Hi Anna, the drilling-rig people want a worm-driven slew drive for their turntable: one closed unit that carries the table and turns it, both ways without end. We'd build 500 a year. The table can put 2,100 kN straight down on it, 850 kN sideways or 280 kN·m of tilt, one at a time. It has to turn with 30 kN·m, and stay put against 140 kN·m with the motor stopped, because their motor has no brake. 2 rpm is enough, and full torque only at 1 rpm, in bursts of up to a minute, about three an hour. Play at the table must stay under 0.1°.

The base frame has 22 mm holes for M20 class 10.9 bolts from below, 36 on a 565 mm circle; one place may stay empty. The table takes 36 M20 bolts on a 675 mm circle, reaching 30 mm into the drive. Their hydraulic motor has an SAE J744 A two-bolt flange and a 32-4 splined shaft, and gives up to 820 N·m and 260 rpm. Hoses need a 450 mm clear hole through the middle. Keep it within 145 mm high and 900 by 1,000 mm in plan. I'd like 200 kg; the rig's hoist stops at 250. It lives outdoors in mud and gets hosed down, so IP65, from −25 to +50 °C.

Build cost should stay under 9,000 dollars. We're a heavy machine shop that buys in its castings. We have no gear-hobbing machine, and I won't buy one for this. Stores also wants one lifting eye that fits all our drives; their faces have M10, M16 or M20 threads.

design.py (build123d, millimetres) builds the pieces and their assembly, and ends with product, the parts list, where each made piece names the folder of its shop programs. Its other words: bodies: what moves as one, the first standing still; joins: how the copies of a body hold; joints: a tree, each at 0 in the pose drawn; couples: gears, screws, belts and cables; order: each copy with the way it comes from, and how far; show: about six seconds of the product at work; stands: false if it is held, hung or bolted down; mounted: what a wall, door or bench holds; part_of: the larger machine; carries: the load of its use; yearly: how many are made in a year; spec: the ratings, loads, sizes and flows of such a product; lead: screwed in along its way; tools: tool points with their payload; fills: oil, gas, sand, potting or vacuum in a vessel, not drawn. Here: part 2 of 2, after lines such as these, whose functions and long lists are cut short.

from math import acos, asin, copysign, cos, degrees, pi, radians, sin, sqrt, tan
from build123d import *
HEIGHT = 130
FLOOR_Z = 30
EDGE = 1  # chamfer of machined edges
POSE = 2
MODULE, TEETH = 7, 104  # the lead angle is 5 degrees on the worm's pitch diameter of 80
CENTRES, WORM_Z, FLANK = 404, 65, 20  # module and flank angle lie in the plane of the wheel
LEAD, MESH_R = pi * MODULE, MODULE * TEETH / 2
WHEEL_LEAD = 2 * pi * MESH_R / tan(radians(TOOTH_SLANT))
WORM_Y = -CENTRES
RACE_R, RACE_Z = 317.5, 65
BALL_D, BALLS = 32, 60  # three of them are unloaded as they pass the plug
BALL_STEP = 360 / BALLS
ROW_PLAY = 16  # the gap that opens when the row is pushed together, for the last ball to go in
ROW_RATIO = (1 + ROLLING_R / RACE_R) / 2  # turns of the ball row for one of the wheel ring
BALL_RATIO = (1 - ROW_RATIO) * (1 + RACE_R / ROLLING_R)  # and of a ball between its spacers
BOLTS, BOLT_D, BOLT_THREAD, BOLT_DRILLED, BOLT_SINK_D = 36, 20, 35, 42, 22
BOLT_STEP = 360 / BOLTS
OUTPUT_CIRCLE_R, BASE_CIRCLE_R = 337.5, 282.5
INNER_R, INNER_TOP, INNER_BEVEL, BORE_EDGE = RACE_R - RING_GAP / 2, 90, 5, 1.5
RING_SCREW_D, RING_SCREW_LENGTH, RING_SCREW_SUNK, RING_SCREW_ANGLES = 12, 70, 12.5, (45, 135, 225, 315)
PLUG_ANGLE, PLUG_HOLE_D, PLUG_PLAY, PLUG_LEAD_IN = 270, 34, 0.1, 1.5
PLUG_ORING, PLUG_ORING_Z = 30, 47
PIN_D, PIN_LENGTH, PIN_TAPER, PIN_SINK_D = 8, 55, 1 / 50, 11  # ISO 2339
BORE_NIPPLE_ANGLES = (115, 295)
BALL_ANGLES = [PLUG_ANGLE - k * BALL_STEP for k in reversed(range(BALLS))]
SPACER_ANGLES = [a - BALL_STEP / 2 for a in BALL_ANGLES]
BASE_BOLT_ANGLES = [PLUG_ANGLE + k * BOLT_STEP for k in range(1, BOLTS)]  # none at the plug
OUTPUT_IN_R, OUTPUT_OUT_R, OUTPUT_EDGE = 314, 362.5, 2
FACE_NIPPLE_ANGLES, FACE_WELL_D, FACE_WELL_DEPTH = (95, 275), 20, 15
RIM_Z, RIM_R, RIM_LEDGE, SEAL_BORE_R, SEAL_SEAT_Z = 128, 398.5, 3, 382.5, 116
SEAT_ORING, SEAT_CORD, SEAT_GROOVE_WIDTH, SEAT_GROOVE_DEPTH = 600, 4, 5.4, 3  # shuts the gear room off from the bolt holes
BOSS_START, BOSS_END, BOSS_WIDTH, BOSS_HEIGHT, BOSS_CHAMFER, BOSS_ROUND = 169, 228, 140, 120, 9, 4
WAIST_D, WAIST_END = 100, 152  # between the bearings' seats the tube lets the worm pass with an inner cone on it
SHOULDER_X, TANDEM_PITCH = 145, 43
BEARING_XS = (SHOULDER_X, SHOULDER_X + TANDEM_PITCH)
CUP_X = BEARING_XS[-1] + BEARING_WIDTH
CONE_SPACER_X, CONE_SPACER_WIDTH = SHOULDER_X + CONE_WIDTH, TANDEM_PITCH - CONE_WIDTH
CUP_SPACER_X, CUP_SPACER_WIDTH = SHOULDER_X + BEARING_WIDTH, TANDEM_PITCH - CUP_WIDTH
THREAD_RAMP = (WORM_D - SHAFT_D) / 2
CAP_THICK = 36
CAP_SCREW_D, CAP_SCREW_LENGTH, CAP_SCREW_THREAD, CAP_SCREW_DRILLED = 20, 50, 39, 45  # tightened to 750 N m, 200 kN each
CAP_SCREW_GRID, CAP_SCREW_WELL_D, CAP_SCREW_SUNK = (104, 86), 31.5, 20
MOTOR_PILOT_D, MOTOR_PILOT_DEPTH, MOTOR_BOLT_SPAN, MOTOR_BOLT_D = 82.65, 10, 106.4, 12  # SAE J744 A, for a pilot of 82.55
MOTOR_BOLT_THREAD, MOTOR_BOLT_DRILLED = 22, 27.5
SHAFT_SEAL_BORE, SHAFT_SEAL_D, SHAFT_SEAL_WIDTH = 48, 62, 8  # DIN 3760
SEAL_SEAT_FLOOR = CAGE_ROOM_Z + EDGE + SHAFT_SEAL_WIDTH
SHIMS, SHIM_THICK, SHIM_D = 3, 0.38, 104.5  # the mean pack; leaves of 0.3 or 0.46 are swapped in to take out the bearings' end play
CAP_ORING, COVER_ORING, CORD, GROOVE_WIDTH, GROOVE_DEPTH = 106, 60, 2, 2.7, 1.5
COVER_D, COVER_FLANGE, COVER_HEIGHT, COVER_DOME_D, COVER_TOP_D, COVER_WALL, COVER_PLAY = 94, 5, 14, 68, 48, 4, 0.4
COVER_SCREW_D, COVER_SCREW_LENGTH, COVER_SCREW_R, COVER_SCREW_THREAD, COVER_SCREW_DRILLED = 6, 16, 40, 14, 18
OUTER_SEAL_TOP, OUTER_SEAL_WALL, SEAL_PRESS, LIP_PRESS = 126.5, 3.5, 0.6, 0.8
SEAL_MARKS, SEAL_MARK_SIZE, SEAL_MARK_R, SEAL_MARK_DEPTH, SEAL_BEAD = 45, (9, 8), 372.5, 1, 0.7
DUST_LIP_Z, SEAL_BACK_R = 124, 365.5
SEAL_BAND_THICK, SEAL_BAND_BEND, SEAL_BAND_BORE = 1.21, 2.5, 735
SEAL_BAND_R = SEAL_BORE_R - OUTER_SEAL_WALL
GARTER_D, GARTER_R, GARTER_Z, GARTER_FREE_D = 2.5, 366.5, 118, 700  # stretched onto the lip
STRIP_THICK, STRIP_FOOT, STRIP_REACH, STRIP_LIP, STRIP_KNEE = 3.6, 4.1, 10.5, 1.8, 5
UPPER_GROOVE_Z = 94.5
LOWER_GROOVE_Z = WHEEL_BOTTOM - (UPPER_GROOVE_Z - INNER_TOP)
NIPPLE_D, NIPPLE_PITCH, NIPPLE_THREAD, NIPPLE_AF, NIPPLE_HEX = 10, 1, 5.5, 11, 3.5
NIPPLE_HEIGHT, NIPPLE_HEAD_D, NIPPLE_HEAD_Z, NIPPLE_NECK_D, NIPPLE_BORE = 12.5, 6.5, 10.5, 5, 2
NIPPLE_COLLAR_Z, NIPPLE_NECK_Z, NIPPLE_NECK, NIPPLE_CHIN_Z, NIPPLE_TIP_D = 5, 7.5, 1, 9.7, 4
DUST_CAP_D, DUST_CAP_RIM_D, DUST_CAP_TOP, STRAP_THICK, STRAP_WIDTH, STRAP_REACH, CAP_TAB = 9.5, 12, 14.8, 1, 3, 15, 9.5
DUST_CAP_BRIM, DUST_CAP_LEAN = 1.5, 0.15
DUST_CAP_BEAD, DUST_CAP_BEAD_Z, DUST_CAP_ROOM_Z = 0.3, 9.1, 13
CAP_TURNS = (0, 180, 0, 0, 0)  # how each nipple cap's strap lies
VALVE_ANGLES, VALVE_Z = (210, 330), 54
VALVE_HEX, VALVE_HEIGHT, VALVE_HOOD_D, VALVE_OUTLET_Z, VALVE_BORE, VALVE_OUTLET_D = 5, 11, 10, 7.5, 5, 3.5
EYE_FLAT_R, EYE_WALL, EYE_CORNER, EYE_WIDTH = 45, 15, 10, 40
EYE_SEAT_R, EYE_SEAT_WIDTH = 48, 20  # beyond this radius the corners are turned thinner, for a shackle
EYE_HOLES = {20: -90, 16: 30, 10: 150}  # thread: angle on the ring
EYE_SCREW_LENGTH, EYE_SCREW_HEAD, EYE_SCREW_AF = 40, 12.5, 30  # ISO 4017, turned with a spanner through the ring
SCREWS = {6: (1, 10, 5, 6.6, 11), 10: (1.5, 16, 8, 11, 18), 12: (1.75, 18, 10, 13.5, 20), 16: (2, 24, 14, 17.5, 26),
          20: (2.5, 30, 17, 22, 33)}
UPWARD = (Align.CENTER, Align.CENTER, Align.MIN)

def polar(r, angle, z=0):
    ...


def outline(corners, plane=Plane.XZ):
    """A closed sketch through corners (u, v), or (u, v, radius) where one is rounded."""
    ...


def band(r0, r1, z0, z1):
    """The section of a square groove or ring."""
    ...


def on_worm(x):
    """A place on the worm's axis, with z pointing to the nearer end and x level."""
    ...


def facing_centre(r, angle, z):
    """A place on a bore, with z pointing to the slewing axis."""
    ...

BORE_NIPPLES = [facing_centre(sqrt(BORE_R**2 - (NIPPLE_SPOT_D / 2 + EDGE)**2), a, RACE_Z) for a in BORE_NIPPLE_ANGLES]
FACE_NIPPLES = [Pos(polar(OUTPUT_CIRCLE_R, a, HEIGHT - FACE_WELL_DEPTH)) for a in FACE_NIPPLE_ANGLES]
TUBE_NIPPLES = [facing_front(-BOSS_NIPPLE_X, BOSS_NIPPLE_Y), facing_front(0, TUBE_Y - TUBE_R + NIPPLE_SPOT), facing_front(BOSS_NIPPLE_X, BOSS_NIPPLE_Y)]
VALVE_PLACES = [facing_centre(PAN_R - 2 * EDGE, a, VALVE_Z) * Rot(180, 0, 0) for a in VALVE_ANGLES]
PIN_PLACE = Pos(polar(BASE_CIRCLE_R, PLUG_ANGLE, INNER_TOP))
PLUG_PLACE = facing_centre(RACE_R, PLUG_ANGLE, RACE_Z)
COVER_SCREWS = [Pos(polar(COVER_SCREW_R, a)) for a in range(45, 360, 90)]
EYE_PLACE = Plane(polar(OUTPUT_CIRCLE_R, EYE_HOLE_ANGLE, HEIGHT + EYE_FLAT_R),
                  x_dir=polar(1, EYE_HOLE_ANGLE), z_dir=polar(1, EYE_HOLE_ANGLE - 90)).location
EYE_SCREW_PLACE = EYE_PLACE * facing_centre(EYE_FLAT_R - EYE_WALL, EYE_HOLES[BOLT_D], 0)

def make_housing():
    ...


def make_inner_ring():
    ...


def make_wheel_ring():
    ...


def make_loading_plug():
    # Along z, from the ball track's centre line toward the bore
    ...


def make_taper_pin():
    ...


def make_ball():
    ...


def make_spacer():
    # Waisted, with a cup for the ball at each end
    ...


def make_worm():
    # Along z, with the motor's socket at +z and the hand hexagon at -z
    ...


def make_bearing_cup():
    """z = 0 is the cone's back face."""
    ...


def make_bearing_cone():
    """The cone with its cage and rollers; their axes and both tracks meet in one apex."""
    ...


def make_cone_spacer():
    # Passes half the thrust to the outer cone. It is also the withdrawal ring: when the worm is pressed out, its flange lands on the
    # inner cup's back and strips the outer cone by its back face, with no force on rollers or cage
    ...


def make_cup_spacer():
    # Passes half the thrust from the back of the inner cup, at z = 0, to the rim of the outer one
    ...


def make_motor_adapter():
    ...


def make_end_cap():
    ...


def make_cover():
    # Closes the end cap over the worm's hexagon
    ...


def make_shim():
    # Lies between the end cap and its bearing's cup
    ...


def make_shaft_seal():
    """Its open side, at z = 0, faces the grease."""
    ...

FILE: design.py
def make_outer_seal():
    """A radial lip seal, open side down: its case is pressed into the rim, and a sprung lip and a dust lip run on the wheel ring."""
    case, lip, top, wall = SEAL_BORE_R + SEAL_PRESS, OUTPUT_OUT_R - LIP_PRESS, OUTER_SEAL_TOP, OUTER_SEAL_WALL
    field = [SEAL_MARK_R + way * (SEAL_MARK_SIZE[0] / 2 + EDGE) for way in (-1, 1)]
    with BuildPart() as seal:
        revolve(outline([(case - EDGE, SEAL_SEAT_Z), (case, SEAL_SEAT_Z + 2 * EDGE), (case, top - EDGE), (case - EDGE, top), (SEAL_BACK_R, top),
                         (lip, DUST_LIP_Z), (lip + 2 * EDGE, DUST_LIP_Z - EDGE), (lip + 1.5 * EDGE, GARTER_Z + 2.5 * EDGE), (lip, GARTER_Z),
                         (lip + 1.5 * EDGE, GARTER_Z - 2.5 * EDGE), (GARTER_R, GARTER_Z - 2.5 * EDGE), (GARTER_R, top - wall - EDGE),
                         (SEAL_BAND_BORE / 2, top - wall), (SEAL_BAND_R, top - wall, SEAL_BAND_BEND), (SEAL_BAND_R, SEAL_SEAT_Z)]), Axis.Z)
        add(make_seal_band(), mode=Mode.SUBTRACT)
        with Locations((0, 0, GARTER_Z)):
            Torus(GARTER_R, GARTER_D / 2, mode=Mode.SUBTRACT)
        # The back is sunk between two beads, and carries a ring of shallow pockets
        revolve(band(*field, top - SEAL_BEAD, top), Axis.Z, mode=Mode.SUBTRACT)
        with BuildSketch(Plane.XY.offset(top)), PolarLocations(SEAL_MARK_R, SEAL_MARKS, POSE):
            Rectangle(*SEAL_MARK_SIZE)
        extrude(amount=-SEAL_BEAD - SEAL_MARK_DEPTH, mode=Mode.SUBTRACT)
    return seal.part


def make_seal_band():
    # The outer seal's steel case, of angle section: its wall holds the press fit, and its flange carries the lips
    under, r, t = OUTER_SEAL_TOP - OUTER_SEAL_WALL, SEAL_BAND_R, SEAL_BAND_THICK
    with BuildPart() as hoop:
        revolve(outline([(r, SEAL_SEAT_Z), (r + t, SEAL_SEAT_Z), (r + t, under + t, SEAL_BAND_BEND + t), (SEAL_BAND_BORE / 2, under + t),
                         (SEAL_BAND_BORE / 2, under), (r, under, SEAL_BAND_BEND)]), Axis.Z)
    return hoop.part


def strip_corners(r, z, way):
    """A raceway seal whose foot sits in a groove at (r, z). Its lip reaches outward and up (way 1) or inward and down (way -1)."""
    foot, half, rise = STRIP_FOOT, STRIP_THICK / 2, UPPER_GROOVE_Z - INNER_TOP + LIP_PRESS
    corners = [(-foot, -half), (3 * EDGE, -half, STRIP_KNEE), (STRIP_REACH, rise - STRIP_LIP), (STRIP_REACH, rise), (STRIP_REACH - EDGE, rise),
               (2 * EDGE, half), (-foot, half)]
    return [(r + way * c[0], z + way * c[1], *c[2:]) for c in corners]


def make_upper_seal():
    with BuildPart() as seal:
        revolve(outline(strip_corners(OUTPUT_IN_R, UPPER_GROOVE_Z, -1)), Axis.Z)
    return seal.part


def make_lower_seal():
    # Keeps the mesh's wear out of the raceway
    with BuildPart() as seal:
        revolve(outline(strip_corners(INNER_R, LOWER_GROOVE_Z, 1)), Axis.Z)
    return seal.part


def make_garter_spring():
    with BuildPart() as spring:
        Torus(GARTER_R, GARTER_D / 2)
    return spring.part


def make_o_ring(bore, cord=CORD):
    with BuildPart() as ring:
        Torus((bore + cord) / 2, cord / 2)
    return ring.part


def make_grease_nipple():
    r, head, neck = NIPPLE_D / 2, NIPPLE_HEAD_D / 2, NIPPLE_NECK_D / 2
    with BuildPart() as nipple:
        with BuildSketch():
            RegularPolygon(NIPPLE_AF / 2, 6, major_radius=False)
        extrude(amount=NIPPLE_HEX)
        revolve(outline([(0, -NIPPLE_THREAD), (r - EDGE / 2, -NIPPLE_THREAD), (r, EDGE / 2 - NIPPLE_THREAD), (r, 0), (head, 0),
                         (head, NIPPLE_COLLAR_Z), (neck, NIPPLE_NECK_Z), (neck, NIPPLE_NECK_Z + NIPPLE_NECK), (head, NIPPLE_CHIN_Z), (head, NIPPLE_HEAD_Z),
                         (NIPPLE_TIP_D / 2, NIPPLE_HEIGHT), (0, NIPPLE_HEIGHT)]), Axis.Z)
        Hole(NIPPLE_BORE / 2)
    return nipple.part


def make_relief_valve():
    with BuildPart() as valve:
        with BuildSketch():
            RegularPolygon(NIPPLE_AF / 2, 6, major_radius=False)
        extrude(amount=VALVE_HEX)
        Cylinder(VALVE_HOOD_D / 2, VALVE_HEIGHT, align=UPWARD)
        fillet(valve.edges().sort_by(Axis.Z)[-1], EDGE)
        revolve(shank(NIPPLE_D, NIPPLE_THREAD), Axis.Z)
        with Locations((0, 0, VALVE_OUTLET_Z)):
            Cylinder(VALVE_BORE / 2, VALVE_OUTLET_Z + NIPPLE_THREAD, rotation=(180, 0, 0), align=UPWARD, mode=Mode.SUBTRACT)
            Cylinder(VALVE_OUTLET_D / 2, NIPPLE_AF, rotation=(0, 90, 0), mode=Mode.SUBTRACT)
    return valve.part


def cap_hollow():
    """The inside of a nipple cap from its tight collar up, with a bead that catches under the nipple's head."""
    head, tight, collar = NIPPLE_HEAD_D / 2, NIPPLE_HEAD_D / 2 - DUST_CAP_BEAD, NIPPLE_HEX + DUST_CAP_BRIM
    return [(tight, NIPPLE_HEX), (tight, collar), (head, collar + STRAP_THICK / 2), (head, NIPPLE_NECK_Z), (tight, DUST_CAP_BEAD_Z), (head, NIPPLE_CHIN_Z),
            (head, DUST_CAP_ROOM_Z), (0, DUST_CAP_ROOM_Z)]


def make_nipple_cap():
    """Snaps over the nipple's head; a strap ties it to a collar just above the nipple's hexagon. z counts from the nipple's seat."""
    head, r, rim, lean = NIPPLE_HEAD_D / 2, DUST_CAP_D / 2, DUST_CAP_RIM_D / 2, DUST_CAP_LEAN
    collar, brim = NIPPLE_HEX + DUST_CAP_BRIM, DUST_CAP_TOP - 2 * lean
    low, high = NIPPLE_HEX + (DUST_CAP_BRIM - STRAP_THICK) / 2, brim - lean
    with BuildPart() as cap:
        # The strap's loop, and the collar's pull tab
        with BuildSketch(Plane.XZ):
            with Locations((0, (low + high) / 2)):
                SlotOverall(2 * STRAP_REACH, high - low)
                SlotOverall(2 * (STRAP_REACH - STRAP_THICK), high - low - 2 * STRAP_THICK, mode=Mode.SUBTRACT)
                Rectangle(STRAP_REACH, high - low, align=(Align.MAX, Align.CENTER), mode=Mode.SUBTRACT)
            with Locations((0, low)):
                Rectangle(CAP_TAB, STRAP_THICK, align=(Align.MAX, Align.MIN))
        extrude(amount=STRAP_WIDTH / 2, both=True)
        # Collar and cap; their faces fall away from the axis, for draft
        revolve(outline([(0, NIPPLE_HEX), (head, NIPPLE_HEX), (rim, NIPPLE_HEX + lean), (rim, collar - lean), (head, collar), (0, collar)]), Axis.Z)
        mouth = collar + STRAP_THICK
        revolve(outline([(0, mouth - lean), (r, mouth + lean), (r, brim - DUST_CAP_BRIM - lean), (rim, brim - DUST_CAP_BRIM), (rim, brim),
                         (0, DUST_CAP_TOP)]), Axis.Z)
        revolve(outline([(0, NIPPLE_HEX), *cap_hollow()]), Axis.Z, mode=Mode.SUBTRACT)
    return cap.part


def make_eye_ring():
    inside = EYE_FLAT_R - EYE_WALL
    with BuildPart() as eye:
        for r, corner, mode in ((EYE_FLAT_R, EYE_CORNER + EYE_WALL, Mode.ADD), (inside, EYE_CORNER, Mode.SUBTRACT)):
            extrude(outline([polar(2 * r, a, corner) for a in (90, 210, 330)], Plane.XY), EYE_WIDTH / 2, both=True, mode=mode)
        for side in (0, -1):
            chamfer(eye.edges().group_by(Axis.Z)[side], EDGE)
        # Thinner corners, for a shackle
        for z0, z1 in ((EYE_SEAT_WIDTH / 2, EYE_WIDTH), (-EYE_WIDTH, -EYE_SEAT_WIDTH / 2)):
            revolve(band(EYE_SEAT_R, 2 * EYE_FLAT_R, z0, z1), Axis.Z, mode=Mode.SUBTRACT)
        # A clearance hole for each thread
        for d, angle in EYE_HOLES.items():
            with Locations(Rot(0, 0, angle) * Pos(inside + EYE_WALL / 2, 0, 0)):
                Cylinder(SCREWS[d][3] / 2, 2 * EYE_WALL, rotation=(0, 90, 0), mode=Mode.SUBTRACT)
    return eye.part


def shank(d, length, lead_in=0.6):
    return outline([(0, 0), (d / 2, 0), (d / 2, lead_in - length), (d / 2 - lead_in, -length), (0, -length)])


def make_socket_screw(d, length):
    _, head, key, _, _ = SCREWS[d]
    with BuildPart() as screw:
        Cylinder(head / 2, d, align=UPWARD)
        chamfer(screw.edges().sort_by(Axis.Z)[-1], d / 10)
        revolve(shank(d, length), Axis.Z)
        with BuildSketch(Plane.XY.offset(d)):
            RegularPolygon(key / 2, 6, major_radius=False)
        extrude(amount=-0.55 * d, mode=Mode.SUBTRACT)
    return screw.part


def make_eye_screw():
    """z = 0 is the underside of the head."""
    with BuildPart() as screw:
        with BuildSketch():
            RegularPolygon(EYE_SCREW_AF / 2, 6, major_radius=False)
        extrude(amount=EYE_SCREW_HEAD)
        revolve(shank(BOLT_D, EYE_SCREW_LENGTH), Axis.Z)
    return screw.part


if __name__ == "__main__":
    ball, spacer, nipple, nipple_cap = make_ball(), make_spacer(), make_grease_nipple(), make_nipple_cap()
    cone, cup, shaft_seal, cap_o_ring = make_bearing_cone(), make_bearing_cup(), make_shaft_seal(), make_o_ring(CAP_ORING)
    cone_spacer, cup_spacer, shim, valve = make_cone_spacer(), make_cup_spacer(), make_shim(), make_relief_valve()
    ring_screw = make_socket_screw(RING_SCREW_D, RING_SCREW_LENGTH)
    cap_screw = make_socket_screw(CAP_SCREW_D, CAP_SCREW_LENGTH)
    cover_screw = make_socket_screw(COVER_SCREW_D, COVER_SCREW_LENGTH)
    cap_face, ends = BOSS_END + CAP_THICK, (1, -1)
    assembly = Compound(children=[
        Location() * make_housing(),  # Housing-1
        Location() * make_inner_ring(),  # Inner ring-1
        Rot(0, 0, POSE) * make_wheel_ring(),  # Wheel ring-1
        *[Pos(polar(RACE_R, a, RACE_Z)) * ball for a in BALL_ANGLES],  # Ball
        *[facing_centre(RACE_R * cos(radians(BALL_STEP / 2)), a, RACE_Z) * Rot(0, 90, 0) * spacer for a in SPACER_ANGLES],  # Spacer
        PLUG_PLACE * make_loading_plug(),  # Loading plug-1
        PLUG_PLACE * Pos(0, 0, PLUG_ORING_Z) * make_o_ring(PLUG_ORING),  # Plug O-ring-1
        Pos(0, 0, FLOOR_Z - SEAT_GROOVE_DEPTH / 2) * make_o_ring(SEAT_ORING, SEAT_CORD),  # Seat O-ring-1
        PIN_PLACE * make_taper_pin(),  # Taper pin-1
        *[Pos(polar(BASE_CIRCLE_R, a, INNER_TOP - RING_SCREW_SUNK)) * ring_screw for a in RING_SCREW_ANGLES],  # Ring screw
        Location() * make_upper_seal(),  # Upper seal-1
        Location() * make_lower_seal(),  # Lower seal-1
        Location() * make_outer_seal(),  # Outer seal-1
        Location() * make_seal_band(),  # Seal band-1
        Pos(0, 0, GARTER_Z) * make_garter_spring(),  # Garter spring-1
        on_worm(0) * Rot(0, 0, -POSE * TEETH) * make_worm(),  # Worm-1
        *[on_worm(end * x) * cone for x in BEARING_XS for end in ends],  # Bearing cone
        *[on_worm(end * x) * cup for x in BEARING_XS for end in ends],  # Bearing cup
        *[on_worm(end * CONE_SPACER_X) * cone_spacer for end in ends],  # Cone spacer
        *[on_worm(end * CUP_SPACER_X) * cup_spacer for end in ends],  # Cup spacer
        on_worm(BOSS_END) * make_motor_adapter(),  # Motor adapter-1
        on_worm(-BOSS_END) * make_end_cap(),  # End cap-1
        *[on_worm(-CUP_X - k * SHIM_THICK) * shim for k in range(SHIMS)],  # Shim
        *[on_worm(end * (BOSS_END + SEAL_SEAT_FLOOR - SHAFT_SEAL_WIDTH)) * shaft_seal for end in ends],  # Shaft seal
        *[on_worm(end * (BOSS_END + GROOVE_DEPTH / 2)) * cap_o_ring for end in ends],  # Cap O-ring
        *[on_worm(end * (cap_face - CAP_SCREW_SUNK)) * place * cap_screw for end in ends for place in GridLocations(*CAP_SCREW_GRID, 2, 2)],  # Cap screw
        on_worm(COVER_FLANGE - cap_face) * make_cover(),  # Cover-1
        on_worm(COVER_FLANGE + GROOVE_DEPTH / 2 - cap_face) * make_o_ring(COVER_ORING),  # Cover O-ring-1
        *[on_worm(-cap_face) * place * cover_screw for place in COVER_SCREWS],  # Cover screw
        *[place * nipple for place in BORE_NIPPLES + TUBE_NIPPLES],  # Grease nipple
        *[Rot(0, 0, POSE) * place * nipple for place in FACE_NIPPLES],  # Grease nipple
        *[place * Rot(0, 0, turn) * nipple_cap for place, turn in zip(BORE_NIPPLES + TUBE_NIPPLES, CAP_TURNS)],  # Nipple cap
        *[place * valve for place in VALVE_PLACES],  # Relief valve
        EYE_PLACE * make_eye_ring(),  # Eye ring-1
        EYE_SCREW_PLACE * make_eye_screw(),  # Eye screw-1
    ])


def copies(piece, first, last):
    return [f"{piece}-{k}" for k in range(first, last + 1)]


def tapped(d, r, angle, z, depth):
    return {"male": False, "d": d, "pitch": SCREWS[d][0], "from": polar(r, angle, z), "to": polar(r, angle, z + depth)}


def greasing(nipple, out):
    """The way of the grease from a nipple's head to where it comes out."""
    return {"of": "grease", "in": (nipple * Pos(0, 0, NIPPLE_HEAD_Z)).position, "out": out, "bore": NIPPLE_BORE}


def rolling(joint, ratio, ball):
    """The wheel ring rolls the balls on the inner ring, and they carry the spacers round."""
    return {"follows": joint, "drive": "slew", "ratio": ratio, "between": [ball, "Wheel ring-1"], "friction": True, "planet": True}


def loading():
    """Spacers and balls go in by turns through the loading hole and along the raceway; the row is pushed together, away from the hole."""
    steps, aside = [], {}
    for k in range(BALLS):
        for copy, angle in ((f"Spacer-{k + 1}", SPACER_ANGLES[k]), (f"Ball-{k + 1}", BALL_ANGLES[k])):
            way = PLUG_ANGLE - angle
            steps.append({"put": [copy], "from": polar(-1, PLUG_ANGLE), "travel": 90, "aside": dict(aside)})
            if way:
                steps[-1]["turn"] = {"at": [0, 0, RACE_Z], "axis": UP, "angle": way}
            if push := round(degrees(ROW_PLAY / RACE_R) * (way - 180) / 360, 4):
                aside[copy] = [round(b - a, 2) for a, b in zip(polar(RACE_R, angle), polar(RACE_R, angle + push))]
    return steps


def tandem_pair(k, side):
    """The inner bearing, the two spacers and the outer bearing of one end go in one after the other."""
    puts = ([f"Bearing cone-{k}", f"Bearing cup-{k}"], [f"Cone spacer-{k}", f"Cup spacer-{k}"], [f"Bearing cone-{k + 2}", f"Bearing cup-{k + 2}"])
    return [{"put": put, "from": side, "travel": 130} for put in puts]


UP, DOWN, RIGHT, LEFT, FRONT = [0, 0, 1], [0, 0, -1], [1, 0, 0], [-1, 0, 0], [0, -1, 0]
PAINT = "#8f9aa1 paint"
BEARING = "tapered roller bearing T7FC050 50x105x32"
PORT_THREAD = {"male": True, "d": NIPPLE_D, "pitch": NIPPLE_PITCH, "from": [0, 0, 0], "to": [0, 0, -NIPPLE_THREAD]}

product = {
    "name": "Enclosed worm slew drive, 25 inch",
    "yearly": 500,
    "part_of": "drilling rig turntable",
    "stands": False,
    "mounted": ["Housing-1"],  # the base's bolts pass through it into the inner ring, and hold both
    # One finish a piece; raceways, teeth, fits, joint faces and threads are masked and stay bare
    "pieces": {
        "Housing": {"folder": "housing", "material": "ductile iron GJS-600", "finish": PAINT},
        "Inner ring": {"folder": "inner_ring", "material": "alloy steel 42CrMo4", "finish": PAINT,
                       "threads": [tapped(BOLT_D, BASE_CIRCLE_R, a, FLOOR_Z, BOLT_THREAD) for a in BASE_BOLT_ANGLES]},
        "Wheel ring": {"folder": "wheel_ring", "material": "alloy steel 42CrMo4", "finish": PAINT,
                       "threads": [tapped(BOLT_D, OUTPUT_CIRCLE_R, k * BOLT_STEP, HEIGHT, -BOLT_THREAD) for k in range(BOLTS)]},
        "Loading plug": {"folder": "loading_plug", "material": "alloy steel 42CrMo4", "finish": PAINT},
        "Spacer": {"folder": "spacer", "material": "PA6", "finish": "#ece6c4 plastic"},
        "Worm": {"folder": "worm", "material": "nitriding steel 31CrMoV9", "finish": "steel"},
        "Motor adapter": {"folder": "motor_adapter", "material": "alloy steel 42CrMo4", "finish": PAINT,
                          "threads": [tapped(MOTOR_BOLT_D, MOTOR_BOLT_SPAN / 2, a, CAP_THICK, -MOTOR_BOLT_THREAD) for a in (0, 180)]},
        "End cap": {"folder": "end_cap", "material": "alloy steel 42CrMo4", "finish": PAINT},
        "Cover": {"folder": "cover", "material": "steel C45", "finish": PAINT},
        "Shim": {"folder": "shim", "material": "spring steel", "finish": "steel"},
        # Each pair of bearings is gauged and its spacers are ground to suit; the parts of a set stay together
        "Cone spacer": {"folder": "cone_spacer", "material": "bearing steel 100Cr6", "finish": "steel"},
        "Cup spacer": {"folder": "cup_spacer", "material": "bearing steel 100Cr6", "finish": "steel"},
        "Outer seal": {"folder": "outer_seal", "material": "rubber NBR", "finish": "black rubber"},
        "Seal band": {"folder": "seal_band", "material": "steel DC01", "finish": "steel"},
        "Upper seal": {"folder": "upper_seal", "material": "rubber NBR", "finish": "black rubber"},
        "Lower seal": {"folder": "lower_seal", "material": "rubber NBR", "finish": "black rubber"},
        "Nipple cap": {"folder": "nipple_cap", "material": "TPE", "finish": "#c81e2d plastic"},
        "Eye ring": {"folder": "eye_ring", "material": "structural steel S355", "finish": "blackened steel"},
        # The M16 and M10 screws for other drives stay with the eye in stores
        "Eye screw": {"bought": f"ISO4017 M{BOLT_D}x{EYE_SCREW_LENGTH} 10.9", "material": "steel", "finish": "blackened steel", "grams": 160,
                      "threads": [{"male": True, "d": BOLT_D, "pitch": SCREWS[BOLT_D][0], "from": [0, 0, -EYE_WALL], "to": [0, 0, -EYE_SCREW_LENGTH]}]},
        "Ball": {"bought": f"BALL {BALL_D}"},
        "Taper pin": {"bought": f"taper pin ISO 2339 {PIN_D}x{PIN_LENGTH}", "material": "steel", "finish": PAINT, "grams": 25},
        # Cage and rollers count with the cone, and turn with it
        "Bearing cone": {"bought": BEARING, "material": "bearing steel 100Cr6", "finish": "steel", "grams": 750},
        "Bearing cup": {"bought": BEARING, "material": "bearing steel 100Cr6", "finish": "steel", "grams": 450},
        "Shaft seal": {"bought": "radial shaft seal DIN 3760 48x62x8 NBR", "material": "rubber NBR", "finish": "black rubber", "grams": 16},
        "Garter spring": {"bought": f"endless garter spring {GARTER_D} x {GARTER_FREE_D}", "material": "spring steel", "finish": "steel", "grams": 35},
        "Cap O-ring": {"bought": f"ORING {CAP_ORING}x{CORD}"},
        "Cover O-ring": {"bought": f"ORING {COVER_ORING}x{CORD}"},
        "Plug O-ring": {"bought": f"ORING {PLUG_ORING}x{CORD}"},
        "Seat O-ring": {"bought": f"ORING {SEAT_ORING}x{SEAT_CORD}"},
        "Ring screw": {"bought": f"ISO4762 M{RING_SCREW_D}x{RING_SCREW_LENGTH}", "finish": PAINT},
        "Cap screw": {"bought": f"ISO4762 M{CAP_SCREW_D}x{CAP_SCREW_LENGTH} 12.9", "finish": PAINT},
        "Cover screw": {"bought": f"ISO4762 M{COVER_SCREW_D}x{COVER_SCREW_LENGTH}", "finish": PAINT},
        "Grease nipple": {"bought": "grease nipple DIN 71412 A M10x1", "material": "steel", "finish": "zinc steel", "grams": 8,
                          "threads": [PORT_THREAD]},
        "Relief valve": {"bought": "grease relief fitting M10x1, opens at 0.1 bar", "material": "steel", "finish": "zinc steel", "grams": 8,
                         "threads": [PORT_THREAD]},
    },
    "bodies": {
        "housing": ["Housing-1"],
        "ring": ["Wheel ring-1", "Upper seal-1", *copies("Grease nipple", 6, 7), "Eye ring-1", "Eye screw-1"],
        "ball row": copies("Spacer", 1, BALLS),
        **{f"ball {k}": [f"Ball-{k}"] for k in range(1, BALLS + 1)},
        "worm": ["Worm-1", *copies("Bearing cone", 1, 4), *copies("Cone spacer", 1, 2)],
    },
    "joins": [
        ["Taper pin-1", "Inner ring-1", "press"], ["Taper pin-1", "Loading plug-1", "press"],
        *[[copy, "Worm-1", "press"] for copy in copies("Bearing cone", 1, 4)],
        ["Shaft seal-1", "Motor adapter-1", "press"], ["Shaft seal-2", "End cap-1", "press"],
        ["Outer seal-1", "Housing-1", "press"],
        *[[f"Nipple cap-{k}", f"Grease nipple-{k}", "snap"] for k in range(1, 6)],
        ["Outer seal-1", "Seal band-1", "overmould"],
    ],
    "joints": [
        {"name": "worm", "type": "hinge", "on": "housing", "moves": "worm", "at": [0, WORM_Y, WORM_Z], "axis": RIGHT},
        {"name": "slew", "type": "hinge", "on": "housing", "moves": "ring", "at": [0, 0, RACE_Z], "axis": UP},
        {"name": "ball row", "type": "hinge", "on": "housing", "moves": "ball row", "at": [0, 0, RACE_Z], "axis": UP},
        *[{"name": f"ball {k}", "type": "hinge", "on": "ball row", "moves": f"ball {k}", "at": polar(RACE_R, a, RACE_Z), "axis": UP}
          for k, a in enumerate(BALL_ANGLES, 1)],
    ],
    "couples": [
        {"follows": "slew", "drive": "worm", "ratio": -1 / TEETH, "between": ["Wheel ring-1", "Worm-1"]},
        rolling("ball row", ROW_RATIO, "Ball-1"),
        *[rolling(f"ball {k}", BALL_RATIO, f"Ball-{k}") for k in range(1, BALLS + 1)],
    ],
    "tools": [{"on": "Wheel ring-1", "at": [0, 0, HEIGHT], "payload_kg": 245000}],  # the static axial rating
    "carries": [{"on": ["Wheel ring-1"], "newtons": 2410000}],
    "fills": [{"in": "Housing-1", "of": "grease", "litres": 1.5}],
    "order": [
        {"group": "plug", "steps": [{"put": ["Loading plug-1"]}, {"put": ["Plug O-ring-1"], "from": polar(-1, PLUG_ANGLE), "travel": 20}]},
        {"group": "slewing ring", "steps": [
            {"put": ["Inner ring-1"]},
            {"put": ["Lower seal-1"], "from": DOWN, "travel": 30},
            {"put": ["Wheel ring-1"], "from": UP, "travel": 80},
            *loading(),
            {"put": ["@plug"], "from": polar(-1, PLUG_ANGLE), "travel": 70},
            {"put": ["Taper pin-1"], "from": UP, "travel": 70},
            {"put": ["Upper seal-1"], "from": UP, "travel": 60},
        ]},
        # The worm passes through the waist with one set on, and is backed up while the other is pressed on
        {"group": "worm set", "steps": [{"put": ["Worm-1"]}, *tandem_pair(1, RIGHT)]},
        {"put": ["Housing-1"]},
        {"put": ["Seat O-ring-1"], "from": UP, "travel": 110},
        {"put": ["@worm set"], "from": RIGHT, "travel": 520},
        *tandem_pair(2, LEFT),
        # The worm floats endwise while the ring is lowered into it, along the slant of its teeth
        # To change the worm, the ring is lifted and the worm pressed out to the right; the left cone spacer strips its outer cone
        {"put": ["@slewing ring"], "from": UP, "travel": 130, "lead": WHEEL_LEAD, "at": [0, 0, RACE_Z]},
        {"put": copies("Ring screw", 1, 4), "from": UP, "travel": 100},
        {"group": "adapter", "steps": [{"put": ["Motor adapter-1"]}, {"put": ["Shaft seal-1", "Cap O-ring-1"], "from": LEFT, "travel": 30}]},
        {"put": ["@adapter"], "from": RIGHT, "travel": 60},
        {"put": copies("Cap screw", 1, 4), "from": RIGHT, "travel": 70},
        *[{"put": [copy], "from": LEFT, "travel": 60} for copy in copies("Shim", 1, SHIMS)],
        {"group": "end cap", "steps": [{"put": ["End cap-1"]}, {"put": ["Shaft seal-2", "Cap O-ring-2"], "from": RIGHT, "travel": 30}]},
        {"put": ["@end cap"], "from": LEFT, "travel": 60},
        {"put": copies("Cap screw", 5, 8), "from": LEFT, "travel": 70},
        {"put": ["Cover O-ring-1"], "from": LEFT, "travel": 30},
        {"put": ["Cover-1"], "from": LEFT, "travel": 30},
        {"put": copies("Cover screw", 1, 4), "from": LEFT, "travel": 30},
        # The rubber is moulded onto its band, not pushed on
        {"group": "outer seal", "steps": [{"put": ["Seal band-1"]}, {"put": ["Outer seal-1"], "from": UP, "travel": 20},
                                          {"put": ["Garter spring-1"], "from": DOWN, "travel": 20}]},
        # The greased lips go on over a tapered fitting sleeve that stands on the collar's lead-in
        {"put": ["@outer seal"], "from": UP, "travel": 40},
        *[{"put": [f"Relief valve-{k + 1}"], "from": polar(1, a), "travel": 30} for k, a in enumerate(VALVE_ANGLES)],
        *[{"put": [f"Grease nipple-{k + 1}"], "from": polar(-1, a), "travel": 30} for k, a in enumerate(BORE_NIPPLE_ANGLES)],
        {"put": copies("Grease nipple", 3, 5), "from": FRONT, "travel": 30},
        {"put": copies("Grease nipple", 6, 7), "from": UP, "travel": 40},
        *[{"put": [f"Nipple cap-{k + 1}"], "from": polar(-1, a), "travel": 30} for k, a in enumerate(BORE_NIPPLE_ANGLES)],
        {"put": copies("Nipple cap", 3, 5), "from": FRONT, "travel": 30},
        {"put": ["Eye ring-1"], "from": UP, "travel": 50},
        {"put": ["Eye screw-1"], "from": UP, "travel": EYE_SCREW_LENGTH},  # from inside the ring
    ],
    "show": [{"move": {"worm": -slew * TEETH}, "seconds": seconds, "steady": True} for slew, seconds in ((60, 4), (30, 2))],  # 2.5 rpm

    # The unit is sold without a motor and has no electric parts; the customer's motor gives up to 820 N m at the worm.
    "spec": {
        "size": [803, 887, None], "grams": 200000, "ip": 65,
        "mates": [["Wheel ring-1", "PCD 675"], ["Wheel ring-1", "M20"], ["Housing-1", "PCD 565"], ["Inner ring-1", "M20"],
                  ["Motor adapter-1", "PCD 106.4"], ["Motor adapter-1", "M12"]],
        "flows": [*[greasing(place, polar(RACE_R - BALL_D / 2 - EDGE, a, RACE_Z)) for place, a in zip(BORE_NIPPLES, BORE_NIPPLE_ANGLES)],
                  *[greasing(Rot(0, 0, POSE) * place, polar(RACE_R + BALL_D / 2 + EDGE, a + POSE, RACE_Z))
                    for place, a in zip(FACE_NIPPLES, FACE_NIPPLE_ANGLES)],
                  *[greasing(place, [end * (SHOULDER_X - THREAD_RAMP), WORM_Y - WAIST_D / 2 + 2 * EDGE * abs(end), WORM_Z])
                    for place, end in zip(TUBE_NIPPLES, (-1, 0, 1))],
                  *[{"of": "grease", "in": polar(MESH_R, a, INNER_TOP), "out": (place * Pos(VALVE_HOOD_D / 2 - EDGE, 0, VALVE_OUTLET_Z)).position,
                     "bore": NIPPLE_BORE} for place, a in zip(VALVE_PLACES, VALVE_ANGLES)]],
        "work": [{"drive": "worm", "by": "motor", "out": "slew", "travel": 360 / TEETH, "newtons": 34.2e6, "rated": 820e3}],
        "loads": [{"joint": "slew", "newton_metres": 158000},
                  {"on": "Wheel ring-1", "newtons": 950000, "way": RIGHT, "at": [0, 0, HEIGHT]},
                  {"on": "Wheel ring-1", "newtons": 310000, "way": RIGHT, "at": [0, 0, RACE_Z + 1000]}],
    },
}
